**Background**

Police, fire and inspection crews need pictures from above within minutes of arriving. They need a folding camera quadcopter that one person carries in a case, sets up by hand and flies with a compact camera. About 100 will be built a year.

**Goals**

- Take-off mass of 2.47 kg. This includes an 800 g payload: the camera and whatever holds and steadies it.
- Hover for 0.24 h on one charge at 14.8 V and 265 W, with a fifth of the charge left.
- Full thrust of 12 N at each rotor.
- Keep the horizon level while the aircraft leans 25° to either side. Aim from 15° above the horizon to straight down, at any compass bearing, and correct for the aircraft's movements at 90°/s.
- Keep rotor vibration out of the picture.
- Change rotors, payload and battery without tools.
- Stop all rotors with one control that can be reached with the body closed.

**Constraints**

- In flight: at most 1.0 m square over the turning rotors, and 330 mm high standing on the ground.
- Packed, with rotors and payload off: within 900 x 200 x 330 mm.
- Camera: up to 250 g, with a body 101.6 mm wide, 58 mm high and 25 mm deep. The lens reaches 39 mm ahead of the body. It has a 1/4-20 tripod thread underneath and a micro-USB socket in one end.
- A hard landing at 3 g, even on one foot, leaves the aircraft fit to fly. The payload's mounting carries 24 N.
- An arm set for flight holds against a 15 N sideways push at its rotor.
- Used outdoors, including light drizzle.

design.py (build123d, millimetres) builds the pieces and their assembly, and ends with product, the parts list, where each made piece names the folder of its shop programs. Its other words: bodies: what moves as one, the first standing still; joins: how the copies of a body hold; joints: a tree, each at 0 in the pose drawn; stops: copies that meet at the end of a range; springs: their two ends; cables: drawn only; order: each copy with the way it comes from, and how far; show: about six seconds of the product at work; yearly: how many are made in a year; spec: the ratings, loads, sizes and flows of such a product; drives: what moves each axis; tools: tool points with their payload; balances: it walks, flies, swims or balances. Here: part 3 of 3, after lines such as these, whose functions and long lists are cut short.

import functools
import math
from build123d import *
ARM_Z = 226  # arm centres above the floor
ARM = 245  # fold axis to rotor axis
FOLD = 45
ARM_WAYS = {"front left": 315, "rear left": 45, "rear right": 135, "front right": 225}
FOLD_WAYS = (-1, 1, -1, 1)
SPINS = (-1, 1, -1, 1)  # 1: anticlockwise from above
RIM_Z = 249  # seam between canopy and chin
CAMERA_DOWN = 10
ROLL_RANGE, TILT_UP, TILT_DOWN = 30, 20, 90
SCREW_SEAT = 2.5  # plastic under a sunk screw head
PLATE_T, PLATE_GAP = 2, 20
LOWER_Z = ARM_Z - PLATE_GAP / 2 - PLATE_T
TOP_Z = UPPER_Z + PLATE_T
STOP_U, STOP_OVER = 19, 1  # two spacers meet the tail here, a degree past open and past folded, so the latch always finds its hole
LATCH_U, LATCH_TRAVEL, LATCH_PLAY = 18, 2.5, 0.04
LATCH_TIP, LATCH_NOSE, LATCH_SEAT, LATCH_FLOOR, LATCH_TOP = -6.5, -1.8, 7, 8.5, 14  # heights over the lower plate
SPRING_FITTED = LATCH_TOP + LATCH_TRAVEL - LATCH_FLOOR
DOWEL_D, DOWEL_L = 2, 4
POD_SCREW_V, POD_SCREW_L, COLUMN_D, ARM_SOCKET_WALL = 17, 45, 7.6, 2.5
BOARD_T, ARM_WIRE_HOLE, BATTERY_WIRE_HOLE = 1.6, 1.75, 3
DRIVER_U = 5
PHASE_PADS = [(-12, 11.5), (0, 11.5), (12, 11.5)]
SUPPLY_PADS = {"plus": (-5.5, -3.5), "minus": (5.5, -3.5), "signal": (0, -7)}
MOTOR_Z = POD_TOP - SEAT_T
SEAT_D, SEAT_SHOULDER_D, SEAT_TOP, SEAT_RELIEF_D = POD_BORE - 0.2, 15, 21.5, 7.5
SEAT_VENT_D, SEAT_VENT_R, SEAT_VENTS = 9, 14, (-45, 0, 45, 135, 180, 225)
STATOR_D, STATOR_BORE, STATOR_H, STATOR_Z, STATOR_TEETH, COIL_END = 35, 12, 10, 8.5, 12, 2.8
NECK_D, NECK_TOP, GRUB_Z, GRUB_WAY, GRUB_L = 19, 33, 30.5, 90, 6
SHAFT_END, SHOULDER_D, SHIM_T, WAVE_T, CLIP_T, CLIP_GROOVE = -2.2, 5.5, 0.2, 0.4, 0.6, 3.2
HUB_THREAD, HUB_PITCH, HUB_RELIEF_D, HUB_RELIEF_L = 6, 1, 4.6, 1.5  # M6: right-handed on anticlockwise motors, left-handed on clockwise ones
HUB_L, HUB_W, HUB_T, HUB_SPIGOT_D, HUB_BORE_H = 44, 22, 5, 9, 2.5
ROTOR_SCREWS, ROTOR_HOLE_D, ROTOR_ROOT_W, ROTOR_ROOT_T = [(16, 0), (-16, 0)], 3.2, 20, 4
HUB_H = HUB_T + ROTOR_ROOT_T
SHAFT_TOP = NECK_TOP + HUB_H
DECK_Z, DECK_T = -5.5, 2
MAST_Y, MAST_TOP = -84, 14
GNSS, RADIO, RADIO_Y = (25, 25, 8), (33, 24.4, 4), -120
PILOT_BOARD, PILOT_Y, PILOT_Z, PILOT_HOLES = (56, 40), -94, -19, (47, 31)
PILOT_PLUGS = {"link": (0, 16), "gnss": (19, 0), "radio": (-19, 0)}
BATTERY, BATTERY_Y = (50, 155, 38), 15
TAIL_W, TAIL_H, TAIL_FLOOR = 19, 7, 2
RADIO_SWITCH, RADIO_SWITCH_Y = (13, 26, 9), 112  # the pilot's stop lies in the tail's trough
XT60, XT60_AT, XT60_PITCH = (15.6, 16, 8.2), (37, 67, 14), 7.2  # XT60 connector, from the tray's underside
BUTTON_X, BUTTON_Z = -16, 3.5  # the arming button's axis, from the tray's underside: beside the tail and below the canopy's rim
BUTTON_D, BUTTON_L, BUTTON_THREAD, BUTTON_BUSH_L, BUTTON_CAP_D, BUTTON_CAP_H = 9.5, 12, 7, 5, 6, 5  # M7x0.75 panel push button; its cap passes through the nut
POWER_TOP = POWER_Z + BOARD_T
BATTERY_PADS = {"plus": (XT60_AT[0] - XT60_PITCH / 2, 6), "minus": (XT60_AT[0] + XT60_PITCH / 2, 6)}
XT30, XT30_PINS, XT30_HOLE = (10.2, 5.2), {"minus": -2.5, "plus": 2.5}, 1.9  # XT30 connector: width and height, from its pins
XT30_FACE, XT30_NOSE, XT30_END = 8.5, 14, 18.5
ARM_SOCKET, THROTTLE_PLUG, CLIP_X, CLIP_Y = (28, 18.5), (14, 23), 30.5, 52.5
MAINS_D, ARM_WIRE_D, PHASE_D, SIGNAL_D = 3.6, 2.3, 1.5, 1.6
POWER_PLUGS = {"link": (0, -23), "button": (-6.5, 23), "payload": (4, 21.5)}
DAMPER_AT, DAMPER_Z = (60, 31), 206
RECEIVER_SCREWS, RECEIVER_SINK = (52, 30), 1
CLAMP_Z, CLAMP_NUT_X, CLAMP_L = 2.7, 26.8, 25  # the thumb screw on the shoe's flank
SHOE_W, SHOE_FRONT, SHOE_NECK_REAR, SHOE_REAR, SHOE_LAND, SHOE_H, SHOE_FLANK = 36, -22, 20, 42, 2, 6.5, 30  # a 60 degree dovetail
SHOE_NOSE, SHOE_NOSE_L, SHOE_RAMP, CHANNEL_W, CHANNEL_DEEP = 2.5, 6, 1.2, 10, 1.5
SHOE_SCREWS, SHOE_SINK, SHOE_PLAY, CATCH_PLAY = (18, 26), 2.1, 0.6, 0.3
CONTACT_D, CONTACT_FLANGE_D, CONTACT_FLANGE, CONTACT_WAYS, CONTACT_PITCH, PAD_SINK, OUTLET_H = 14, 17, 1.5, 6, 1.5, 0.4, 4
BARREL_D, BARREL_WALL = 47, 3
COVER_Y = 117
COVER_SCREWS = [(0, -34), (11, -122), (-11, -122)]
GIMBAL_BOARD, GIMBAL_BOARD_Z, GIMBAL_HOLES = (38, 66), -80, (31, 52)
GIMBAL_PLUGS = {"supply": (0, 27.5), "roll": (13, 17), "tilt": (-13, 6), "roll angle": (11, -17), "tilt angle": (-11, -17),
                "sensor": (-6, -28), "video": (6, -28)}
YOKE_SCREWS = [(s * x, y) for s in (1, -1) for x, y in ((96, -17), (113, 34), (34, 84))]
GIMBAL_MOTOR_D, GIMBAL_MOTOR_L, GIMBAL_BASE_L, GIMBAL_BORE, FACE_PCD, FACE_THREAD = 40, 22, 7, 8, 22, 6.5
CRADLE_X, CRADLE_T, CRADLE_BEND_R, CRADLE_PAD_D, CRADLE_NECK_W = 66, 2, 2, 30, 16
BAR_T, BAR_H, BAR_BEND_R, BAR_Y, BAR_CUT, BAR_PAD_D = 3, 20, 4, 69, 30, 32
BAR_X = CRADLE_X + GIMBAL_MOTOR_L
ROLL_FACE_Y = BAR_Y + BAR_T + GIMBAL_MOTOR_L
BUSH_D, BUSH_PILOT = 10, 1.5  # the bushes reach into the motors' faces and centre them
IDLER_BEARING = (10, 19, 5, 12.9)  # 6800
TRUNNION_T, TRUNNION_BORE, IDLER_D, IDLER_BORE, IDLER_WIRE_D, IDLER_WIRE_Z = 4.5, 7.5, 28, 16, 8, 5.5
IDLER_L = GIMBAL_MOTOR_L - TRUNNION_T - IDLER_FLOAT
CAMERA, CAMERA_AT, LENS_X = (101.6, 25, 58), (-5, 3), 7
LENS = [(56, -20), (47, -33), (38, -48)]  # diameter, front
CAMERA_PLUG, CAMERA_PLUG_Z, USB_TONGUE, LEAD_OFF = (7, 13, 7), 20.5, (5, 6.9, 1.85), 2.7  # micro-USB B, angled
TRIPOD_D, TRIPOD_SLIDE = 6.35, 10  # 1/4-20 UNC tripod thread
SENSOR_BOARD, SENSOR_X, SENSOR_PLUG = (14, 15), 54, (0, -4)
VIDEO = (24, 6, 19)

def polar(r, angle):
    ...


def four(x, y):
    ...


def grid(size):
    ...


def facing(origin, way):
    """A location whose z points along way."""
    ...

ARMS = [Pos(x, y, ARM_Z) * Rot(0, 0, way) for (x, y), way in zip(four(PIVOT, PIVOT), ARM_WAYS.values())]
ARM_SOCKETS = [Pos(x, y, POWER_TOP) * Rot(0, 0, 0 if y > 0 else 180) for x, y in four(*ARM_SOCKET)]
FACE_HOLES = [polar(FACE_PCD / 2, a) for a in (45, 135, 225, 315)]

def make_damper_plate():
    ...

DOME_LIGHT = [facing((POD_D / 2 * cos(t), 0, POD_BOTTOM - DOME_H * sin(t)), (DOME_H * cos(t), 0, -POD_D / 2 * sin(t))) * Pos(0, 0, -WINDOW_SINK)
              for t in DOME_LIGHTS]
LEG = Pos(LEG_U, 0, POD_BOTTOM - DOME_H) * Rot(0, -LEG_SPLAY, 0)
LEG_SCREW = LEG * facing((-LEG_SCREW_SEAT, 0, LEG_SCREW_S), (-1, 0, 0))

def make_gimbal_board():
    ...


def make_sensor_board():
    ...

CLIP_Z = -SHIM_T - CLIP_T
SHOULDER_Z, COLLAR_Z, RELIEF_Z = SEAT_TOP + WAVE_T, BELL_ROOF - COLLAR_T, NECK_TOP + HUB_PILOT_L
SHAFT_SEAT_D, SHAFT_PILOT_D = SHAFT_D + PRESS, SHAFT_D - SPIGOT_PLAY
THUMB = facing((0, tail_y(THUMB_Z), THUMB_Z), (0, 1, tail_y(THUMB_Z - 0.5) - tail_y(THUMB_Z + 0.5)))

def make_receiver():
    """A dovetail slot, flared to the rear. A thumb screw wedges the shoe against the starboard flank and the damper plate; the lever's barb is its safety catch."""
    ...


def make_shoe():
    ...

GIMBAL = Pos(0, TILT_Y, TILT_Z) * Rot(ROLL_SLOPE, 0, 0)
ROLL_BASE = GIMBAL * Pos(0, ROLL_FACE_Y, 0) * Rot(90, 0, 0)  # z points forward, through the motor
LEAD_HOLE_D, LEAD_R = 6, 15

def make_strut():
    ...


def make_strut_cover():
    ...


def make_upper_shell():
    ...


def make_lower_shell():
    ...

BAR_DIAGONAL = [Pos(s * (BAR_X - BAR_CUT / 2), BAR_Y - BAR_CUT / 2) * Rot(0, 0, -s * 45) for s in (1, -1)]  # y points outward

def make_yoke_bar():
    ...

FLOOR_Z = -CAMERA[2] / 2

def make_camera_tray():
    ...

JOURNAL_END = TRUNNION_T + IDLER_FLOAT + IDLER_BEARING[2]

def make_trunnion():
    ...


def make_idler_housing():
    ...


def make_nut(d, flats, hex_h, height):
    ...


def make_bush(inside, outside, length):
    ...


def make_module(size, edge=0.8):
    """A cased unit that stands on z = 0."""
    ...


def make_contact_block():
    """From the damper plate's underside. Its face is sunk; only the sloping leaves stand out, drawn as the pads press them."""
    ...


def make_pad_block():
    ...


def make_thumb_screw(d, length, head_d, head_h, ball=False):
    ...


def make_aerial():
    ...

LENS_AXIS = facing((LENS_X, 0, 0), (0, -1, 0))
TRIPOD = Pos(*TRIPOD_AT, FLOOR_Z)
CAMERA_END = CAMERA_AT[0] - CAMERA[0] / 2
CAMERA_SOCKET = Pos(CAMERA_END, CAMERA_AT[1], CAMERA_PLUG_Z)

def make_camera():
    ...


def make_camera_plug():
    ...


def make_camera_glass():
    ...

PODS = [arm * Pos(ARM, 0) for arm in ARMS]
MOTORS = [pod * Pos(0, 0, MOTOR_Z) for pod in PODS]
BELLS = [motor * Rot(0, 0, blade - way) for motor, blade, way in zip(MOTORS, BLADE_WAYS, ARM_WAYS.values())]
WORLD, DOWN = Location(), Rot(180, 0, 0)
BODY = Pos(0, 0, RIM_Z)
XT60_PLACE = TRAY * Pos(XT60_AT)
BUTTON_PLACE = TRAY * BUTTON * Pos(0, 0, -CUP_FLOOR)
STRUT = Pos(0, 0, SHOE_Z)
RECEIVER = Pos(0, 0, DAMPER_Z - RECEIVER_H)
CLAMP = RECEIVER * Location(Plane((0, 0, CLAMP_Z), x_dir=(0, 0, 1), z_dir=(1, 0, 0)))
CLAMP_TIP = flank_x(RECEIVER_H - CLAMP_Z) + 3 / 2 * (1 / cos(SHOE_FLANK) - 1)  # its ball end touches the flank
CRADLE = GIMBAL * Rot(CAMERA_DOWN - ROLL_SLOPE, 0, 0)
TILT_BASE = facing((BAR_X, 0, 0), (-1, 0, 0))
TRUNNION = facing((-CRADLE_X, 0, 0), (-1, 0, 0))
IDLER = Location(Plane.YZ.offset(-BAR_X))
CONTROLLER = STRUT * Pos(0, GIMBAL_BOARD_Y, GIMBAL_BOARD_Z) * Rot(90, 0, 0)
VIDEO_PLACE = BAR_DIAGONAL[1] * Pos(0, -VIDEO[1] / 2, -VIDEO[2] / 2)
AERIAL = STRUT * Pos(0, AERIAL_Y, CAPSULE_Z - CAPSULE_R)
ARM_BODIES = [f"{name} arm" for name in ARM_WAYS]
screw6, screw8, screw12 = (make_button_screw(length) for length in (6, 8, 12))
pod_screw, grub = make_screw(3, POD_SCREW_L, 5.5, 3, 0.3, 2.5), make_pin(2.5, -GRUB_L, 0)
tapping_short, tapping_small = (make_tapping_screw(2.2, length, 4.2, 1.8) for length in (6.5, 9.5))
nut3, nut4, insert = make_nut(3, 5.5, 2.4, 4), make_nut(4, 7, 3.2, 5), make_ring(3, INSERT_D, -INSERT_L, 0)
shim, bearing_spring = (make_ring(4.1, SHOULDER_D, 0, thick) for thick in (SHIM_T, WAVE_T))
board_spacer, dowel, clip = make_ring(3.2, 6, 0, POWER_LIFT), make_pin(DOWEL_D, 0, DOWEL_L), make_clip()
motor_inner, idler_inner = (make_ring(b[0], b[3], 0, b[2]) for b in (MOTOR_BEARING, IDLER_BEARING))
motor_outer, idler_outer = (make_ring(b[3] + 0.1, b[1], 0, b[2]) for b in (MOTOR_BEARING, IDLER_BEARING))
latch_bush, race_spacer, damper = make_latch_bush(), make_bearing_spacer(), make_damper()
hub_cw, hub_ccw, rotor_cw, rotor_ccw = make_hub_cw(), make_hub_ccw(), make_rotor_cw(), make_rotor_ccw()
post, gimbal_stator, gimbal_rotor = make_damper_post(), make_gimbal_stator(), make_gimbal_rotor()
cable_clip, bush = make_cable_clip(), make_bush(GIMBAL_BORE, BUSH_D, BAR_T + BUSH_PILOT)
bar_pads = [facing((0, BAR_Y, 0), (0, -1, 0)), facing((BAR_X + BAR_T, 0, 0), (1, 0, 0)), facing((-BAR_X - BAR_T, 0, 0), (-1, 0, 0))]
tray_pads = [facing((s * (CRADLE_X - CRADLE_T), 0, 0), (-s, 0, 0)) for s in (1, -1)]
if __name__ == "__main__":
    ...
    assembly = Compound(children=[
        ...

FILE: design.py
        *[b * facing((0, 0, GRUB_Z), (*polar(1, GRUB_WAY), 0)) * Pos(0, 0, SHAFT_SEAT_D / 2 + GRUB_L) * grub for b in BELLS],  # Grub screw
        *[b * Pos(0, 0, -SHIM_T) * shim for b in BELLS],  # Shaft shim
        *[b * Pos(0, 0, SEAT_TOP) * bearing_spring for b in BELLS],  # Bearing spring
        *[m * Pos(0, 0, CLIP_Z) * clip for m in MOTORS],  # Shaft clip
        *[b * Pos(0, 0, NECK_TOP) * hub_cw for b in BELLS[0::2]],  # Hub CW
        *[b * Pos(0, 0, NECK_TOP) * hub_ccw for b in BELLS[1::2]],  # Hub CCW
        *[b * Pos(0, 0, NECK_TOP + HUB_T) * rotor_cw for b in BELLS[0::2]],  # Rotor CW
        *[b * Pos(0, 0, NECK_TOP + HUB_T) * rotor_ccw for b in BELLS[1::2]],  # Rotor CCW
        *[b * Pos(*p, SHAFT_TOP) * screw8 for b in BELLS for p in ROTOR_SCREWS],  # Rotor screw
        Pos(0, 0, DAMPER_Z) * make_damper_plate(),  # Damper plate-1
        *[Pos(*p, DAMPER_Z) * damper for p in four(*DAMPER_AT)],  # Damper
        *[Pos(*p, LOWER_Z) * post for p in four(*DAMPER_AT)],  # Damper post
        *[Pos(*p, LOWER_Z + PLATE_T) * screw8 for p in four(*DAMPER_AT)],  # Damper screw
        RECEIVER * make_receiver(),  # Receiver-1
        CLAMP * Pos(0, 0, CLAMP_NUT_X - 2.4) * make_nut(3, 5.5, 2.4, 2.4),  # Clamp nut-1
        CLAMP * Pos(0, 0, CLAMP_TIP + CLAMP_L) * make_thumb_screw(3, CLAMP_L, 12, 4, ball=True),  # Clamp screw-1
        *[RECEIVER * Pos(*p, RECEIVER_SINK) * DOWN * screw12 for p in grid(RECEIVER_SCREWS)],  # Receiver screw
        *[Pos(*p, DAMPER_Z + PLATE_T) * nut3 for p in grid(RECEIVER_SCREWS)],  # Receiver nut
        Pos(0, 0, DAMPER_Z) * make_contact_block(),  # Contact block-1
        STRUT * make_pad_block(),  # Pad block-1
        STRUT * make_shoe(),  # Shoe-1
        *[STRUT * Pos(*p) * insert for p in grid(SHOE_SCREWS)],  # Shoe insert
        *[STRUT * Pos(*p, SHOE_H - SHOE_SINK) * screw8 for p in grid(SHOE_SCREWS)],  # Shoe screw
        STRUT * make_strut(),  # Strut-1
        STRUT * make_strut_cover(),  # Strut cover-1
        *[STRUT * facing((x, COVER_Y + SCREW_SEAT, z), (0, 1, 0)) * tapping_small for x, z in COVER_SCREWS],  # Cover screw
        CONTROLLER * make_gimbal_board(),  # Gimbal board-1
        *[CONTROLLER * Pos(*p, BOARD_T) * tapping_short for p in grid(GIMBAL_HOLES)],  # Gimbal board screw
        AERIAL * make_aerial(),  # Video aerial-1
        *[p * gimbal_stator for p in (ROLL_BASE, GIMBAL * TILT_BASE)],  # Gimbal stator
        *[p * gimbal_rotor for p in (ROLL_BASE, CRADLE * TILT_BASE)],  # Gimbal rotor
        *[ROLL_BASE * Pos(*p, -BARREL_WALL) * DOWN * screw8 for p in FACE_HOLES],  # Roll screw
        GIMBAL * make_yoke_bar(),  # Yoke bar-1
        *[GIMBAL * pad * Pos(*p) * screw8 for pad in bar_pads for p in FACE_HOLES],  # Bar screw
        *[GIMBAL * place * bush for place in (*bar_pads[:2], BAR_DIAGONAL[0] * Rot(90, 0, 0))],  # Bar bush
        GIMBAL * make_upper_shell(),  # Upper shell-1
        GIMBAL * make_lower_shell(),  # Lower shell-1
        *[GIMBAL * Pos(*p, -SCREW_SEAT) * DOWN * tapping_small for p in YOKE_SCREWS],  # Shell screw
        GIMBAL * VIDEO_PLACE * make_module(VIDEO),  # Video transmitter-1
        GIMBAL * IDLER * make_idler_housing(),  # Idler housing-1
        GIMBAL * IDLER * facing((IDLER_D / 2, 0, IDLER_WIRE_Z), (1, 0, 0)) * make_bush(IDLER_WIRE_D - 2, IDLER_WIRE_D, 6),  # Idler bush-1
        GIMBAL * IDLER * Pos(0, 0, IDLER_L - IDLER_BEARING[2]) * idler_outer,  # Idler bearing outer-1
        CRADLE * IDLER * Pos(0, 0, IDLER_L - IDLER_BEARING[2]) * idler_inner,  # Idler bearing inner-1
        CRADLE * TRUNNION * make_trunnion(),  # Trunnion-1
        CRADLE * tray_pads[1] * make_bush(TRUNNION_BORE - 1.2, TRUNNION_BORE, CRADLE_T + JOURNAL_END),  # Trunnion bush-1
        CRADLE * make_camera_tray(),  # Camera tray-1
        *[CRADLE * pad * Pos(*p) * screw6 for pad in tray_pads for p in FACE_HOLES],  # Tray screw
        CRADLE * tray_pads[0] * make_bush(GIMBAL_BORE, BUSH_D, CRADLE_T + BUSH_PILOT),  # Tray bush-1
        CRADLE * Pos(SENSOR_X, 0, FLOOR_Z) * make_sensor_board(),  # Sensor board-1
        CRADLE * make_camera(),  # Camera-1
        CRADLE * CAMERA_SOCKET * make_camera_plug(),  # Camera plug-1
        CRADLE * LENS_AXIS * Pos(0, 0, -LENS[-1][1] - 3) * make_camera_glass(),  # Camera glass-1

        CRADLE * TRIPOD * Pos(0, 0, -CRADLE_T) * DOWN * make_thumb_screw(TRIPOD_D, 6.5, 18, 5),  # Camera screw-1
    ])


# ================================================================ product
def copies(name, count, first=1):
    return [f"{name}-{first + k}" for k in range(count)]


def of_arm(i, name, count=1):
    return copies(name, count, i * count + 1)


def spot(place, *point):
    return list((place * Pos(*point)).position) if point else list(place.position)


def way(place, *vector):
    return list(Vector(spot(place, *vector)) - place.position)


def handed(i, name):
    return f"{name} {'CCW' if SPINS[i] > 0 else 'CW'}-{i // 2 + 1}"


def windows(i):
    return (copies("Red window", 3), copies("White window", 3), copies("White window", 3, 4), copies("Green window", 3))[i]


def made(folder, material, finish, **more):
    return {"folder": folder, "material": material, "finish": finish, **more}


def unit(name, finish, material, grams, **more):
    return {"bought": name, "finish": finish, "material": material, "grams": grams, **more}


def thread(male, d, pitch, start, end):
    return {"male": male, "d": d, "pitch": pitch, "from": list(start), "to": list(end)}


def blackened(name):
    return {"bought": name, "finish": "blackened steel"}


def lead(d, finish, *stretches):
    """A cable along corners, each stretch (body, place, points), bent to a little over three diameters."""
    corners = [(body, Vector(spot(place, *p))) for body, place, points in stretches for p in points]
    ways = [(b - a).normalized() for (_, a), (_, b) in zip(corners, corners[1:])]
    through = [(*corners[0], ways[0])]
    for (body, corner), before, after in zip(corners[1:], ways, ways[1:]):
        cut = 3.3 * d * math.tan(math.radians(before.get_angle(after)) / 2)
        through += [(body, corner - before * cut, before), (body, corner + after * cut, after)] if cut > 0.05 else [(body, corner, after)]
    through.append((*corners[-1], ways[-1]))
    return {"d": d, "finish": finish, "through": [[body, list(p), list(w)] for body, p, w in through]}


def put(names, come_from=None, travel=None, **more):
    step = {"put": [names] if isinstance(names, str) else names, **more}
    return step | {"from": list(come_from), "travel": travel} if come_from else step


UP, UNDER, AFT, FORE, LEFT, RIGHT = (0, 0, 1), (0, 0, -1), (0, 1, 0), (0, -1, 0), (1, 0, 0), (-1, 0, 0)
ROLL_AFT, ROLL_FORE, YOKE_UP, YOKE_UNDER = (way(GIMBAL, *v) for v in (AFT, FORE, UP, UNDER))
NYLON, CARBON, ANODISED = "#1d1d1f plastic", "#26262a plastic", "black anodised"
AL6061, AL7075, AL5052, STAINLESS = "aluminium 6061-T6", "aluminium 7075-T6", "aluminium 5052-H32", "stainless steel 303"
ROTOR_MOTOR = "frameless brushless outrunner motor 3510, 12 slots, 14 magnets, 400 rpm/V, 14.8 V 12 A"
GIMBAL_MOTOR = "hollow-shaft brushless gimbal motor 3510, 12 V, 16 ohms, 0.1 N m rated, with magnetic angle sensor"
CAMERA_NAME = "compact camera 20 MP with its own battery, AV and remote socket"

SHAFT_THREAD = [thread(True, HUB_THREAD, HUB_PITCH, (0, 0, RELIEF_Z + HUB_RELIEF_L), (0, 0, SHAFT_TOP))]
HUB_THREADS = [thread(False, HUB_THREAD, HUB_PITCH, (0, 0, HUB_BORE_H), (0, 0, HUB_H)), *[thread(False, 3, 0.5, (*p, 0), (*p, HUB_T)) for p in ROTOR_SCREWS]]

PIECES = {
    "Lower plate": made("lower_plate", AL7075, ANODISED),
    "Upper plate": made("upper_plate", AL7075, ANODISED),
    "Damper plate": made("damper_plate", "phenolic laminate", CARBON),
    "Spacer": made("spacer", AL6061, ANODISED),
    "Pivot bolt": made("pivot_bolt", STAINLESS, "blackened steel"),
    "Root fitting": made("root_fitting", AL7075, ANODISED),
    "Latch button": made("latch_button", STAINLESS, "blackened steel"),
    "Latch bush": made("latch_bush", "brass C360", "brass"),
    "Latch spring": made("latch_spring", "stainless steel 304", "stainless steel"),
    "Arm tube": made("arm_tube", AL7075, ANODISED),
    "Pod": made("pod", "PA12", CARBON),
    "Dome": made("dome", "PA12", NYLON),
    "Red window": made("light_window", "PC", "#ff2a2a plastic"),
    "Green window": made("light_window", "PC", "#2aff5a plastic"),
    "White window": made("light_window", "PC", "clear"),
    "Leg": made("leg", AL7075, ANODISED),
    "Foot": made("foot", "PA12", NYLON),
    "Motor seat": made("motor_seat", AL6061, "aluminium"),
    "Motor bell": made("motor_bell", AL6061, ANODISED),
    "Bearing spacer": made("bearing_spacer", AL6061, "aluminium"),
    "Motor shaft": made("motor_shaft", STAINLESS, "stainless steel", threads=SHAFT_THREAD),
    "Motor shaft LH": made("motor_shaft_lh", STAINLESS, "stainless steel", threads=SHAFT_THREAD),
    "Hub CW": made("hub_cw", AL6061, ANODISED, threads=HUB_THREADS),
    "Hub CCW": made("hub_ccw", AL6061, ANODISED, threads=HUB_THREADS),
    "Rotor CW": made("rotor_cw", "PA6-GF30", CARBON),
    "Rotor CCW": made("rotor_ccw", "PA6-GF30", CARBON),
    "Canopy": made("canopy", "PC", "#ff7200 plastic"),
    "Chin": made("chin", "PA12", "#ff7200 paint"),
    "Nose deck": made("nose_deck", "PA12", NYLON),
    "Battery tray": made("battery_tray", "PA12", NYLON),
    "Damper post": made("damper_post", AL6061, "aluminium"),
    "Receiver": made("receiver", "PA12", NYLON),
    "Shoe": made("shoe", AL6061, ANODISED),
    "Strut": made("strut", "PA12", CARBON),
    "Strut cover": made("strut_cover", "PA12", CARBON),
    "Upper shell": made("upper_shell", "PA12", CARBON),
    "Lower shell": made("lower_shell", "PA12", CARBON),
    "Yoke bar": made("yoke_bar", AL5052, "aluminium"),
    "Camera tray": made("camera_tray", AL5052, ANODISED),
    "Trunnion": made("trunnion", AL6061, ANODISED),
    "Idler housing": made("idler_housing", AL6061, "aluminium"),
    **{f"{name} board": made(f"{name.lower()}_board", "FR4", "green") for name in ("Driver", "Power", "Autopilot", "Gimbal", "Sensor")},
    **{name: blackened("ISO7380 M3x8") for name in ("Frame screw", "Rotor screw", "Damper screw", "Shoe screw", "Roll screw", "Bar screw")},
    **{name: blackened("ISO7380 M3x6") for name in ("Leg screw", "Tray screw")},
    **{name: blackened("TAPPING 2.2x9.5") for name in ("Autopilot screw", "Chin screw", "Cover screw", "Shell screw")},
    **{name: {"bought": "ISO10511 M3"} for name in ("Board nut", "Receiver nut")},
    **{name: {"bought": "INSERT M3x4"} for name in ("Canopy insert", "Shoe insert")},
    **{f"Motor bearing {ring}": {"bought": "BEARING 684"} for ring in ("inner", "outer")},
    **{f"Idler bearing {ring}": {"bought": "BEARING 6800"} for ring in ("inner", "outer")},
    **{name: blackened("ISO7380 M3x12") for name in ("Board screw", "Receiver screw")},
    "Pod screw": blackened(f"ISO4762 M3x{POD_SCREW_L}"),
    "Deck screw": blackened("TAPPING 2.9x9.5"),
    "Gimbal board screw": blackened("TAPPING 2.2x6.5"),
    "Grub screw": blackened(f"ISO4026 M2.5x{GRUB_L}"),
    "Pivot nut": blackened("ISO10511 M4"),
    "Pivot washer": blackened("ISO7089 M4"),
    "Pivot spring": blackened("DIN137 M4"),
    "Pod washer": blackened("ISO7089 M3"),
    "Clamp nut": {"bought": "ISO4032 M3"},
    "Thrust washer": {"bought": "NYLON M5"},
    "Tube pin": {"bought": f"ISO2338 {DOWEL_D}x{DOWEL_L}"},
    "Shaft clip": {"bought": f"DIN6799 {CLIP_GROOVE}"},
    "Shaft shim": unit("shim washer 4 x 5.5 x 0.2", "stainless steel", "stainless steel 304", 0.02),
    "Bearing spring": unit("wave washer 4.1 x 5.5 for bearing preload, 0.8 free, 8 N at 0.4", "stainless steel", "stainless steel 304", 0.01),
    "Pod sleeve": unit("aluminium spacer sleeve 3.2 x 4.5 x 40", "aluminium", AL6061, 0.85),
    "Clamp screw": unit("knurled thumb screw M3x25, ball end, with a nylon locking patch", "blackened steel", "stainless steel 303", 4.6,
                        threads=[thread(True, 3, 0.5, (0, 0, 0), (0, 0, -CLAMP_L))]),
    "Board spacer": unit("nylon spacer 3.2 x 6 x 2", "white plastic", "PA6", 0.05),
    "Canopy screw": unit("knurled thumb screw M3x8", "blackened steel", "stainless steel 303", 1.6, threads=[thread(True, 3, 0.5, (0, 0, 0), (0, 0, -8))]),
    "Camera screw": unit("knurled camera screw 1/4-20", ANODISED, AL6061, 4, threads=[thread(True, TRIPOD_D, 1.27, (0, 0, 0), (0, 0, -6.5))]),
    "Damper": unit("hollow silicone damper ball 14 x 9, 50 Shore A, 3.5 N/mm", "black rubber", "silicone", 0.85),
    "Cable clip": unit("self-adhesive cable clip for three leads", "black plastic", "PA6", 0.3),
    "Bar bush": unit("cable bush for a 10 mm hole, 4.5 long", "black plastic", "PA6", 0.2),
    "Tray bush": unit("cable bush for a 10 mm hole, 3.5 long", "black plastic", "PA6", 0.17),
    "Trunnion bush": unit("cable bush for a 7.5 mm hole, 13 long", "black plastic", "PA6", 0.25),
    "Plate bush": unit("oval cable bush for a 14 x 20 hole", "black plastic", "PA6", 0.3),
    "Idler bush": unit("cable bush for an 8 mm hole", "black plastic", "PA6", 0.2),
    "Board grommet": unit("silicone grommet M2 for a 4 mm hole", "blue rubber", "silicone", 0.12),
    "Stator": unit(ROTOR_MOTOR, "copper", "copper", 40),
    "Magnet ring": unit(ROTOR_MOTOR, "steel", "steel", 24),
    "Gimbal stator": unit(GIMBAL_MOTOR, ANODISED, AL6061, 44, threads=[thread(False, 3, 0.5, (*p, 0), (*p, FACE_THREAD)) for p in FACE_HOLES]),
    "Gimbal rotor": unit(GIMBAL_MOTOR, ANODISED, AL6061, 28, threads=[thread(False, 3, 0.5, (*p, GIMBAL_MOTOR_L), (*p, GIMBAL_MOTOR_L - FACE_THREAD)) for p in FACE_HOLES]),
    "Battery": unit("lithium polymer battery pack 14.8 V 5400 mAh 25 C, with protection board and thermistor", "#202022 plastic", "PVC", 520),
    "Battery strap": unit("hook-and-loop battery strap 20 x 250", "black fabric", "fabric", 4),
    "Battery socket": unit("XT60 connector, male, 60 A", "yellow plastic", "PA6", 3.5),
    "Battery plug": unit("XT60 connector, female, 60 A", "yellow plastic", "PA6", 3.5),
    "Arm socket": unit("XT30PW-F board connector, 15 A", "yellow plastic", "PA6", 1.5),
    "Arm plug": unit("XT30U-M cable connector, 15 A", "yellow plastic", "PA6", 0.9),
    "Root sleeve": unit("nylon sleeve 9 x 11 x 8", "black plastic", "PA6", 0.3),
    "Lead sleeve": unit("nylon sleeve 8 x 9 x 4.5", "black plastic", "PA6", 0.07),
    "Arming button": unit("sealed latching panel push button 7 mm, IP67, 24 V 0.5 A", "red plastic", "PA6", 2,
                          threads=[thread(True, BUTTON_THREAD, 0.75, (0, 0, 0), (0, 0, BUTTON_BUSH_L))]),
    "Button nut": unit("panel nut M7x0.75", "blackened steel", "brass C360", 0.7, threads=[thread(False, BUTTON_THREAD, 0.75, (0, 0, 0), (0, 0, 2))]),
    "Satellite receiver": unit("GNSS module with patch aerial and 3-axis compass, 5 V 0.3 W", "#c9b99a plastic", "FR4", 12),
    "Radio module": unit("2.4 GHz telemetry radio module with chip aerial, 3.3 V 0.7 W", "#1c3f94 plastic", "FR4", 5),
    "Radio switch": unit("433 MHz radio switch with coil aerial and bistable relay, 24 V 1 A, with hand transmitter", "black plastic", "FR4", 4),
    "Contact block": unit("wiping spring-contact connector, 6 ways, 2 A", "black plastic", "PBT-GF30", 1.2),
    "Pad block": unit("target pad connector, 6 ways, 2 A", "black plastic", "PBT-GF30", 2),
    "Video transmitter": unit("5.8 GHz video transmitter module, 12 V 1.5 W", "aluminium", AL6061, 9),
    "Video aerial": unit("5.8 GHz stub aerial", "black rubber", "TPU", 1.5),
    "Camera": unit(CAMERA_NAME, "#18181a paint", AL6061, 236, threads=[thread(False, TRIPOD_D, 1.27, spot(TRIPOD), spot(TRIPOD, 0, 0, 6))]),
    "Camera plug": unit("angled micro-USB plug of the camera's AV and remote lead", "black plastic", "PVC", 1.2),
    "Camera glass": unit(CAMERA_NAME, "#2c3a3c plastic", "glass", 4),
}

BODIES = {"frame": ["Lower plate-1"]}
# Screws in metal threads are set with threadlocker, except the thumb screws and the rotor hubs; nuts have nylon rings.
JOINS = [
    *[[insert, "Strut-1", "press"] for insert in copies("Shoe insert", 4)],  # all inserts are knurled and melted in
    ["Canopy insert-1", "Battery tray-1", "press"],
    ["Battery plug-1", "Battery socket-1", "press"],  # plugs hold by their sprung contacts, and pull off by hand
    ["Camera plug-1", "Camera-1", "press"],
    *[[f"Arm plug-{n}", f"Arm socket-{n}", "press"] for n in range(1, 5)],
    *[[socket, "Power board-1", "solder"] for socket in copies("Arm socket", 4)],
    ["Battery socket-1", "Battery tray-1", "snap"],
    ["Battery strap-1", "Battery-1", "tie"],  # closed by hook and loop
    ["Canopy-1", "Nose deck-1", "snap"], ["Shoe-1", "Receiver-1", "snap"],
    ["Contact block-1", "Damper plate-1", "glue"], ["Pad block-1", "Shoe-1", "glue"], ["Video aerial-1", "Strut-1", "glue"],
    ["Satellite receiver-1", "Nose deck-1", "glue"], ["Radio module-1", "Nose deck-1", "glue"], ["Radio switch-1", "Battery tray-1", "glue"],  # double-sided tape
    ["Video transmitter-1", "Yoke bar-1", "glue"], ["Sensor board-1", "Camera tray-1", "glue"],  # insulating double-sided tape
    ["Camera glass-1", "Camera-1", "glue"],  # the camera's own front lens
    *[[clip, "Lower plate-1", "glue"] for clip in copies("Cable clip", 4)],
    *[[bush, "Yoke bar-1", "glue"] for bush in copies("Bar bush", 3)], ["Tray bush-1", "Camera tray-1", "glue"],
    ["Trunnion bush-1", "Trunnion-1", "glue"], ["Plate bush-1", "Upper plate-1", "glue"], ["Idler bush-1", "Idler housing-1", "glue"],
    *[[bolt, "Lower plate-1", "press"] for bolt in copies("Pivot bolt", 4)],
    ["Idler bearing outer-1", "Idler housing-1", "press"]]  # outer rings and stators: a light press with retaining compound
JOINTS, STOPS, SPRINGS, DRIVES, CABLES, ARM_STEPS, ROTOR_STEPS = [], [], [], [], [], [], []
RED, BLACK, GREY = "red rubber", "black rubber", "#444444 plastic"

for i, name in enumerate(ARM_WAYS):
    arm, pod_at, motor_at, body, n, side = ARMS[i], PODS[i], MOTORS[i], ARM_BODIES[i], i + 1, FOLD_WAYS[i]
    outward, inward = way(arm, *LEFT), way(arm, *RIGHT)
    outers, inners, pins = of_arm(i, "Motor bearing outer", 2), of_arm(i, "Motor bearing inner", 2), of_arm(i, "Tube pin", 2)
    sleeves, shaft = of_arm(i, "Lead sleeve", len(PHASE_PADS)), f"Motor shaft{' LH' * (SPINS[i] < 0)}-{i // 2 + 1}"
    BODIES[body] = [f"{piece}-{n}" for piece in ("Root fitting", "Root sleeve", "Latch bush", "Latch spring", "Arm tube", "Pod", "Dome", "Driver board", "Leg", "Leg screw", "Foot",
                                                 "Motor seat", "Stator")]
    BODIES[body] += pins + outers + sleeves + windows(i) + of_arm(i, "Pod sleeve", 2) + of_arm(i, "Pod washer", 2) + of_arm(i, "Pod screw", 2)
    BODIES[f"{name} latch"] = [f"Latch button-{n}"]
    BODIES[f"{name} rotor"] = [f"{piece}-{n}" for piece in ("Motor bell", "Magnet ring", "Grub screw", "Bearing spacer", "Bearing spring", "Shaft shim", "Shaft clip")]
    BODIES[f"{name} rotor"] += inners + [shaft, handed(i, "Hub"), handed(i, "Rotor")] + of_arm(i, "Rotor screw", 2)
    JOINS += [[f"Arm tube-{n}", f"Root fitting-{n}", "glue"], [f"Arm tube-{n}", f"Pod-{n}", "glue"], [pins[0], f"Root fitting-{n}", "glue"], [pins[1], f"Pod-{n}", "glue"],
              *[[lens, f"{seat}-{n}", "glue"] for lens, seat in zip(windows(i), ("Pod", "Dome", "Dome"))], [f"Foot-{n}", f"Leg-{n}", "glue"],
              [f"Stator-{n}", f"Motor seat-{n}", "press"], *[[ring, f"Motor seat-{n}", "press"] for ring in outers],
              [f"Magnet ring-{n}", f"Motor bell-{n}", "glue"], [shaft, f"Motor bell-{n}", "press"], [f"Shaft clip-{n}", shaft, "snap"],
              [f"Root sleeve-{n}", f"Root fitting-{n}", "glue"], *[[sleeve, f"Motor seat-{n}", "glue"] for sleeve in sleeves],
              [f"Latch bush-{n}", f"Root fitting-{n}", "press"]]
    JOINTS += [
        {"name": f"{name} fold", "type": "hinge", "on": "frame", "moves": body, "at": spot(arm), "axis": [0, 0, side], "range": [-STOP_OVER, FOLD + STOP_OVER],
         "after": {f"{name} latch": LATCH_TRAVEL}, "holds_by": [f"Latch button-{n}", "Lower plate-1"], "lifted": True},
        {"name": f"{name} latch", "type": "slide", "on": body, "moves": f"{name} latch", "at": spot(arm, -LATCH_U, 0, 0), "axis": UP, "range": [0, LATCH_TRAVEL]},
        {"name": f"{name} rotor", "type": "hinge", "on": body, "moves": f"{name} rotor", "at": spot(motor_at), "axis": [0, 0, SPINS[i]]}]
    STOPS += [{"joint": f"{name} fold", "at": -STOP_OVER, "between": [f"Root fitting-{n}", f"Spacer-{n}"]},
              {"joint": f"{name} fold", "at": FOLD + STOP_OVER, "between": [f"Root fitting-{n}", f"Spacer-{n + 4}"]},
              {"joint": f"{name} latch", "at": 0, "between": [f"Latch button-{n}", f"Latch bush-{n}"]},
              {"joint": f"{name} latch", "at": LATCH_TRAVEL, "between": [f"Latch button-{n}", f"Root fitting-{n}"]}]
    SPRINGS.append({"copy": f"Latch spring-{n}", "from": [body, spot(arm, -LATCH_U, 0, LATCH_FLOOR + SPRING_FITTED - PLATE_GAP / 2)],
                    "to": [f"{name} latch", spot(arm, -LATCH_U, 0, LATCH_FLOOR - PLATE_GAP / 2)]})
    # 400 rpm/V gives 0.024 N m an ampere: 8.5 A rated, 12 A at 4,300 rpm, 15 A for seconds
    DRIVES.append({"joint": f"{name} rotor", "by": [f"Stator-{n}", f"Magnet ring-{n}"], "rated": 0.2, "peak": 0.35, "speed": 4300 * 6, "brake": False})

    sx, sy = (math.copysign(1, v) for v in spot(arm)[:2])
    for pole, d, finish, z in (("plus", ARM_WIRE_D, RED, 2.4), ("minus", ARM_WIRE_D, BLACK, 0), ("signal", SIGNAL_D, GREY, -2.1)):
        v, w = SUPPLY_PADS[pole]
        if pole == "signal":
            x, y, low = *THROTTLE_PLUG, POWER_TOP + 1.5
        else:
            x, y, low = spot(ARM_SOCKETS[i], XT30_PINS[pole], XT30_END, XT30[1] / 2)
        start = [(abs(x), abs(y), low), (abs(x), 38.5 if pole == "signal" else 40.5, low), (CLIP_X, 47.5, ARM_Z + z)]
        CABLES.append(lead(
            d, finish, ("frame", WORLD, [(sx * a, sy * b, c) for a, b, c in start + [(CLIP_X, 61.9, ARM_Z + z), (43, 61.9, ARM_Z + z)]]),
            (body, arm, [(-4.2, side * 6.8, z), (1.5, side * 6.8, z), (10, 0, z), (ARM - 22, 0, z), (ARM - 7, v, w), (ARM + DRIVER_U, v, w)])))
    for (v, w), vent in zip(PHASE_PADS, SEAT_VENTS):
        u, across = polar(SEAT_VENT_R - 0.5 + 2 * bool(vent), vent * 0.85)
        CABLES.append(lead(PHASE_D, BLACK, (body, pod_at, [(DRIVER_U + BOARD_T, v, w), (u, v * 0.85, w), (u, across, MOTOR_Z + STATOR_Z - COIL_END)])))

    ARM_STEPS += [
        {"group": f"bell {n}", "steps": [
            put(f"Motor bell-{n}"), put(shaft, UNDER, 45), put(f"Magnet ring-{n}", UNDER, 30),
            put(f"Grub screw-{n}", way(BELLS[i], *polar(1, GRUB_WAY), 0), 25)]},
        {"group": f"motor {n}", "steps": [
            put(f"Motor seat-{n}"), put(sleeves, UNDER, 8), put([outers[0], inners[0]], UNDER, 10), put(f"Bearing spacer-{n}", UP, 20), put([outers[1], inners[1]], UP, 10),
            put(f"Stator-{n}", UP, 20), put(f"Bearing spring-{n}", UP, 5), put(f"@bell {n}", UP, 30), put(f"Shaft shim-{n}", UNDER, 5), put(f"Shaft clip-{n}", inward, 30)]},
        {"group": f"leg {n}", "steps": [
            put(f"Dome-{n}"), *[put(lens, way(pod_at * at, *UP), 10) for lens, at in zip(windows(i)[1:], DOME_LIGHT)],
            put(f"Leg-{n}", way(pod_at * LEG, *UNDER), 35), put(f"Leg screw-{n}", way(pod_at * LEG_SCREW, *UP), 25), put(f"Foot-{n}", way(pod_at * LEG, *UNDER), 30)]},
        {"group": f"arm {n}", "steps": [
            put(f"Root fitting-{n}"), put(f"Root sleeve-{n}", outward, 35), put(f"Arm tube-{n}", outward, 35), put(f"Pod-{n}", outward, 30),
            put(pins, UNDER, 15), put(windows(i)[0], outward, 10),
            put(f"Driver board-{n}", UP, 65), put(f"@motor {n}", UP, 15),  # soldered together on the bench, and lowered in as one
            put(f"@leg {n}", UNDER, 30), put(of_arm(i, "Pod sleeve", 2), UNDER, 60), put(of_arm(i, "Pod washer", 2), UNDER, 25), put(of_arm(i, "Pod screw", 2), UNDER, 70),
            put(f"Latch spring-{n}", UNDER, 20), put(f"Latch button-{n}", UNDER, 20), put(f"Latch bush-{n}", UNDER, 16)]},
        put(f"@arm {n}", UP, 40), put(f"Arm plug-{n}", way(ARM_SOCKETS[i], *AFT), 8)]
    ROTOR_STEPS += [
        {"group": f"rotor {n}", "steps": [put(handed(i, "Hub")), put(handed(i, "Rotor"), UP, 10), put(of_arm(i, "Rotor screw", 2), UP, 15)]},
        put(f"@rotor {n}", UP, 20)]

BODIES["yoke"] = ["Gimbal rotor-1", "Yoke bar-1", "Gimbal stator-2", "Upper shell-1", "Lower shell-1", "Video transmitter-1", "Idler housing-1",
                  "Idler bearing outer-1", "Idler bush-1", *copies("Bar bush", 3), *copies("Bar screw", 12), *copies("Shell screw", len(YOKE_SCREWS))]
BODIES["cradle"] = ["Gimbal rotor-2", "Camera tray-1", "Trunnion-1", "Idler bearing inner-1", "Sensor board-1", "Camera-1", "Camera glass-1",
                    "Camera screw-1", "Camera plug-1", "Trunnion bush-1", "Tray bush-1", *copies("Tray screw", 8)]
JOINTS += [
    {"name": "gimbal roll", "type": "hinge", "on": "frame", "moves": "yoke", "at": spot(ROLL_BASE), "axis": ROLL_AFT, "range": [-ROLL_RANGE, ROLL_RANGE]},
    {"name": "camera tilt", "type": "hinge", "on": "yoke", "moves": "cradle", "at": spot(GIMBAL), "axis": LEFT, "range": [-TILT_UP - CAMERA_DOWN, TILT_DOWN - CAMERA_DOWN]}]
DRIVES += [{"joint": joint, "by": [f"Gimbal stator-{n}", f"Gimbal rotor-{n}"], "rated": 0.1, "peak": 0.2, "speed": 120, "brake": False}
           for n, joint in ((1, "gimbal roll"), (2, "camera tilt"))]

# Supply rails
#   14.8 V, 48 A at full power (60 A plug): battery -> XT60 -> 12 AWG pair -> power board's shunt -> XT30 -> an 18 AWG pair through each arm
#   14.8 V, 0.2 A: fuse -> radio switch -> arming button -> a core of each throttle lead -> the 9 V regulator of that driver's gate drivers
#   5 V, 2 A: converter on the power board -> link cable -> autopilot (3.3 V regulator), satellite receiver, radio
#   12 V, 2 A: fused converter on the power board, on only while armed -> plug and slack loop -> spring contacts -> gimbal board -> gimbal motors, video transmitter
# Drives and sensors; a grey or black lead of several cores is drawn as one, and its small plugs are left out
#   rotor motors: three phase leads each from the driver board in the pod, whose shunt limits them to 15 A; commands by the throttle lead; no encoder or brake
#   roll and tilt motor: a 3-core lead each from the gimbal board's two bridges (0.75 A); their angle sensors by a 3-core lead each
#   cradle's inertial sensor: 4-core lead through both hollow shafts; camera: AV and remote lead, threaded by its small end through trunnion and idler to the video transmitter
#   arming button (the stop), at the tail, pressed from behind with the canopy closed, and the radio switch in series with it: either one, when off, takes the supply from all gate drivers and the gimbal, whatever the autopilot sends; the XT60 cuts everything
BATTERY_END = BATTERY_Y + BATTERY[1] / 2
PLUG_Y, PLUG_Z = spot(XT60_PLACE)[1:]
for pole, finish, k in (("plus", RED, 0), ("minus", BLACK, 1)):
    x, y = BATTERY_PADS[pole]
    loop_y, from_x = BATTERY_END + 13 + 5 * k, x - 26 - 13 * k
    CABLES += [lead(MAINS_D, finish, ("frame", WORLD, [(from_x, BATTERY_END, PLUG_Z + 9), (from_x, loop_y, PLUG_Z + 9), (x, loop_y, PLUG_Z), (x, PLUG_Y + XT60[1], PLUG_Z)])),
               lead(MAINS_D, finish, ("frame", WORLD, [(x, PLUG_Y - XT60[1] / 2, PLUG_Z), (x, y, PLUG_Z), (x, y, POWER_TOP)]))]
PILOT_TOP, PLUG_UP = RIM_Z + PILOT_Z + BOARD_T, 1.5
SWITCH_X, SWITCH_Z = -RADIO_SWITCH[0] / 2, TOP_Z + TAIL_FLOOR + RADIO_SWITCH[2] - 2  # the radio switch's leads pass over the trough's wall
LINK_X, LINK_TWIST_Y, LINK_CROSS = 5.6, (-40, -64), 4  # the link's sockets face each other, so it takes half a twist to run from pin 1 to pin 1
SLACK_Y, OUTLET_Z = 51, DAMPER_Z + PLATE_T + OUTLET_H - 1.2  # the payload's leads cross the dampers in a loose loop
CABLES += [
    lead(SIGNAL_D, GREY, ("frame", WORLD, [(*POWER_PLUGS["button"], POWER_TOP + PLUG_UP), (POWER_PLUGS["button"][0], 40, POWER_TOP + PLUG_UP), (BUTTON_X, 70, ARM_Z + 6),
                                           (BUTTON_X, RADIO_SWITCH_Y - 9, ARM_Z + 6), (BUTTON_X, RADIO_SWITCH_Y - 9, SWITCH_Z), (SWITCH_X, RADIO_SWITCH_Y - 9, SWITCH_Z)])),
    lead(SIGNAL_D, GREY, ("frame", WORLD, [(SWITCH_X, RADIO_SWITCH_Y - 3, SWITCH_Z), (BUTTON_X, RADIO_SWITCH_Y - 3, SWITCH_Z)]),
         ("frame", BUTTON_PLACE, [(0, 0, -BUTTON_L - 6), (0, 0, -BUTTON_L)])),
    lead(2, GREY, ("frame", BODY, [(PILOT_PLUGS["gnss"][0], PILOT_Y, PILOT_Z + BOARD_T), (PILOT_PLUGS["gnss"][0], PILOT_Y, 4), (21, MAST_Y, MAST_TOP + 3), (GNSS[0] / 2, MAST_Y, MAST_TOP + 3)])),
    lead(2, GREY, ("frame", BODY, [(PILOT_PLUGS["radio"][0], PILOT_Y, PILOT_Z + BOARD_T), (PILOT_PLUGS["radio"][0], PILOT_Y, 7), (-12, RADIO_Y + 7, 7), (-12, RADIO_Y + 7, DECK_Z + DECK_T + RADIO[2])]))]
for k, finish in ((-1, RED), (0, GREY), (1, BLACK)):  # supply, signals and return to the autopilot, to the contacts, and on to the gimbal board
    x, plug_y, (at_x, at_y) = 2 * k, GIMBAL_PLUGS["supply"][1], POWER_PLUGS["payload"]
    CABLES += [
        lead(SIGNAL_D if k else 3, finish, ("frame", WORLD, [(k * LINK_X, POWER_PLUGS["link"][1], POWER_TOP + 2), (k * LINK_X, LINK_TWIST_Y[0], POWER_TOP + 2),
                                                            (0, sum(LINK_TWIST_Y) / 2, (POWER_TOP + PILOT_TOP) / 2 + 2 - k * LINK_CROSS),
                                                            (-k * LINK_X, LINK_TWIST_Y[1], PILOT_TOP + 2), (-k * LINK_X, PILOT_Y + PILOT_PLUGS["link"][1], PILOT_TOP + 2)])),
        lead(SIGNAL_D, finish, ("frame", WORLD, [(at_x + x, at_y, POWER_TOP + 2.5), (at_x + x, SLACK_Y, POWER_TOP + 2.5), (at_x + x, SLACK_Y, OUTLET_Z),
                                                 (x, 15, OUTLET_Z), (x, CHANNEL_W / 2, OUTLET_Z)])),
        lead(SIGNAL_D, finish, ("frame", STRUT, [(x, 0, -1.5), (x, 0, -14), (x, 95, GIMBAL_BOARD_Z + plug_y)]), ("frame", CONTROLLER, [(x, plug_y, BOARD_T)]))]


def from_controller(plug):
    return "frame", CONTROLLER, [(*GIMBAL_PLUGS[plug], BOARD_T), (*GIMBAL_PLUGS[plug], 12)]


def through_roll(angle):
    x, z = polar(2.3, angle)
    return [("frame", GIMBAL, [(x, ROLL_FACE_Y + 12, z), (x, ROLL_FACE_Y, z)]), ("yoke", GIMBAL, [(x, BAR_Y + BAR_T, z), (x, BAR_Y - 8, z)])]


def inside_bar(s, z, *more):
    return "yoke", GIMBAL, [(s * 20, BAR_Y - 8, z), *[(s * x, y, z) for x, y in more]]


CAMERA_LOOP = [(0, 0), (-14, -21), (-31, -14), (-22, 8), (-12, CAMERA_PLUG_Z), (CAMERA_AT[1] - CAMERA_PLUG[1] / 2, CAMERA_PLUG_Z)]
TILT_LEADS = [(50, BAR_Y - 8), (BAR_X - 3.5, 33), (BAR_X - 3.5, GIMBAL_MOTOR_D / 2 - 0.3)]
CABLES += [
    lead(2, BLACK, from_controller("roll"), ("frame", ROLL_BASE, [(LEAD_R, 1.2, -14), (LEAD_R, 1.2, 0)])),
    lead(SIGNAL_D, GREY, from_controller("roll angle"), ("frame", ROLL_BASE, [(LEAD_R, -1.2, -14), (LEAD_R, -1.2, 0)])),
    lead(2, BLACK, from_controller("tilt"), *through_roll(72), inside_bar(1, 2.4, *TILT_LEADS)),
    lead(SIGNAL_D, GREY, from_controller("tilt angle"), *through_roll(-72), inside_bar(1, -2.4, *TILT_LEADS)),
    lead(SIGNAL_D, GREY, from_controller("sensor"), *through_roll(0), inside_bar(1, 0, (40, BAR_Y - 8), (62, BAR_Y - 20), (84, BAR_Y - 7), (102, 38), (102, 0), (BAR_X, 0)),
         ("cradle", CRADLE, [(CRADLE_X, 0, 0), (SENSOR_X, 0, 0), (SENSOR_X, SENSOR_PLUG[1], -15), (SENSOR_X, SENSOR_PLUG[1], FLOOR_Z + BOARD_T)])),
    lead(SIGNAL_D, GREY, from_controller("video"), *through_roll(144), inside_bar(-1, 2.4, (45, BAR_Y - 2)),
         ("yoke", GIMBAL * VIDEO_PLACE, [(VIDEO[0] / 2 + 4, 0, VIDEO[2] / 2 + 2.4), (VIDEO[0] / 2, 0, VIDEO[2] / 2 + 2.4)])),
    lead(1.2, BLACK, ("frame", AERIAL, [(0, 0, 7), (0, 0, 12), (0, -14, 20)]), *through_roll(216), inside_bar(-1, -2.4, (45, BAR_Y - 2)),
         ("yoke", GIMBAL * VIDEO_PLACE, [(VIDEO[0] / 2 + 4, 0, VIDEO[2] / 2 - 2.4), (VIDEO[0] / 2, 0, VIDEO[2] / 2 - 2.4)])),
    lead(SIGNAL_D, BLACK, ("yoke", GIMBAL * VIDEO_PLACE, [(-VIDEO[0] / 2, 0, VIDEO[2] / 2), (-VIDEO[0] / 2 - 4, 0, VIDEO[2] / 2)]),
         ("yoke", GIMBAL, [(IDLER_WIRE_Z - BAR_X, 0, 0), (IDLER_L - BAR_X - 4, 0, 0)]),
         ("cradle", CRADLE, [(-CRADLE_X, 0, 0), *[(CAMERA_END - LEAD_OFF, y, z) for y, z in CAMERA_LOOP]]))]

GIMBAL_STEPS = [
    {"group": "idler", "steps": [
        put("Idler housing-1"), put("Idler bush-1", ROLL_AFT, 10), put(["Idler bearing outer-1", "Idler bearing inner-1"], LEFT, 12),
        put("Trunnion-1", LEFT, 15)]},
    {"group": "cradle", "steps": [
        put("Camera tray-1"), put("Tray bush-1", RIGHT, 6), put(["Gimbal stator-2", "Gimbal rotor-2"], LEFT, 15), put(copies("Tray screw", 4), RIGHT, 15),
        put("@idler", RIGHT, 15), put("Trunnion bush-1", LEFT, 15), put(copies("Tray screw", 4, 5), LEFT, 15), put("Sensor board-1", way(CRADLE, *FORE), 30)]},
    {"group": "yoke", "steps": [
        put("Yoke bar-1"), put("Bar bush-1", ROLL_FORE, 8), put("Bar bush-3", way(GIMBAL * BAR_DIAGONAL[0], *FORE), 8),
        put(["Gimbal stator-1", "Gimbal rotor-1"], ROLL_AFT, 15), put(copies("Bar screw", 4), ROLL_FORE, 15), put("Video transmitter-1", YOKE_UP, 25),
        put("@cradle", ROLL_FORE, 50), put("Bar bush-2", LEFT, 8), put(copies("Bar screw", 4, 5), LEFT, 15), put(copies("Bar screw", 4, 9), RIGHT, 15),
        put("Upper shell-1", YOKE_UP, 30), put("Lower shell-1", YOKE_UNDER, 45), put(copies("Shell screw", len(YOKE_SCREWS)), YOKE_UNDER, 35)]},
    {"group": "shoe", "steps": [put("Shoe-1"), put("Pad block-1", UNDER, 12)]},
    {"group": "controller", "steps": [put("Strut cover-1"), put("Gimbal board-1", FORE, 10), put(copies("Gimbal board screw", 4), FORE, 15)]},
    {"group": "gimbal", "steps": [
        put("Strut-1"), put(copies("Shoe insert", 4), UP, 10), put("@shoe", UP, 10), put(copies("Shoe screw", 4), UP, 15),
        put("Video aerial-1", path=[[0, 0, 32], [0, 30, 0]]), put("@yoke", ROLL_FORE, 130), put(copies("Roll screw", 4), ROLL_AFT, 65),
        put("@controller", AFT, 15), put(copies("Cover screw", 3), AFT, 30)]},
    put("@gimbal", AFT, 120), put("Clamp screw-1", LEFT, 20),  # in use it is only backed off a turn and a half
    {"group": "camera", "steps": [put(["Camera-1", "Camera glass-1"]), put("Camera plug-1", RIGHT, 8)]},
    put("@camera", way(CRADLE, *FORE), 60), put("Camera screw-1", way(CRADLE, *UNDER), 15)]

ORDER = [
    put("Lower plate-1"), put(copies("Pivot bolt", 4), UNDER, 40), put(copies("Spacer", 8), UP, 10), put(copies("Frame screw", 8), UNDER, 15),
    put(copies("Board screw", 4), UNDER, 15), put(copies("Board spacer", 4), UP, 12),
    {"group": "power", "steps": [put("Power board-1"), put(copies("Arm socket", 4), UP, 8)]}, put("@power", UP, 25), put(copies("Board nut", 4), UP, 20),
    put(copies("Cable clip", 4), UP, 25), put(copies("Thrust washer", 4), UP, 35),
    {"group": "receiver", "steps": [put("Receiver-1"), put("Clamp nut-1", UP, 10)]},
    {"group": "payload mount", "steps": [
        put("Damper plate-1"), put("Contact block-1", UP, 10), put("@receiver", UNDER, 10), put(copies("Receiver screw", 4), UNDER, 15),
        put(copies("Receiver nut", 4), UP, 10), put(copies("Damper", 4), UP, 10), put(copies("Damper post", 4), UNDER, 15)]},
    put("@payload mount", UNDER, 15), put(copies("Damper screw", 4), UP, 25),
    *ARM_STEPS, put(copies("Thrust washer", 4, 5), UP, 15),
    {"group": "tray", "steps": [
        put("Battery tray-1"), put("Canopy insert-1", way(THUMB, *UP), 10), put("Arming button-1", FORE, 20), put("Button nut-1", AFT, 12),
        put("Radio switch-1", UP, 15)]},
    {"group": "autopilot", "steps": [put("Autopilot board-1"), put(copies("Board grommet", 4), UP, 8)]},
    {"group": "top", "steps": [
        put("Upper plate-1"), put("Plate bush-1", UP, 6), put("@tray", UP, 15), put("Nose deck-1", UP, 30), put(copies("Deck screw", 8), UNDER, 15),
        put("@autopilot", UNDER, 15), put(copies("Autopilot screw", 4), UNDER, 15), put(["Satellite receiver-1", "Radio module-1"], UP, 30)]},
    put("@top", UP, 40), put(copies("Frame screw", 8, 9), UP, 25),
    put(copies("Pivot washer", 4), UP, 10), put(copies("Pivot spring", 4), UP, 10), put(copies("Pivot nut", 4), UP, 10),
    put("Battery socket-1", LEFT, 20),  # soldered to the power board's leads on the bench, and passed up through the plate bush
    put("Chin-1", path=[[0, 0, -3], [0, -100, -30]]), put(copies("Chin screw", 4), UNDER, 45),
    put("Battery-1", UP, 45), put("Battery strap-1", in_place="threaded"), put("Battery plug-1", AFT, 60),
    put("Canopy-1", UP, 50), put("Canopy screw-1", way(THUMB, *UP), 15),
    *GIMBAL_STEPS, *ROTOR_STEPS]


def spin(turns):
    return {f"{name} rotor": 360 * turns for name in ARM_WAYS}


product = {
    "name": "Folding camera quadcopter",
    "yearly": 100,
    "balances": True,
    "pieces": PIECES,
    "bodies": BODIES,
    "joins": JOINS,
    "joints": JOINTS,
    "stops": STOPS,
    "springs": SPRINGS,
    "drives": DRIVES,
    "tools": [{"on": "Camera tray-1", "at": spot(CRADLE), "payload_kg": 0.25}],
    "cables": CABLES,
    "order": ORDER,
    "show": [
        {"move": spin(1), "seconds": 1},
        {"move": spin(4) | {"camera tilt": 70}, "seconds": 1.5, "steady": True},
        {"move": spin(7) | {"camera tilt": -20, "gimbal roll": 18}, "seconds": 1.5, "steady": True},
        {"move": spin(10) | {"camera tilt": 20, "gimbal roll": -18}, "seconds": 1.3, "steady": True},
        {"move": spin(12) | {"camera tilt": 0, "gimbal roll": 0}, "seconds": 1}],
    "spec": {"grams": 2470, "volts": 14.8, "watts": 265, "run_hours": 0.24, "size": [None, None, 295],
             "loads": [*[{"on": f"Motor bell-{i + 1}", "newtons": 12, "way": UP, "at": spot(motor, 0, 0, NECK_TOP)} for i, motor in enumerate(MOTORS)],
                       {"on": "Shoe-1", "newtons": 24, "way": UNDER, "at": spot(STRUT)}]},  # the payload at 3 g
}
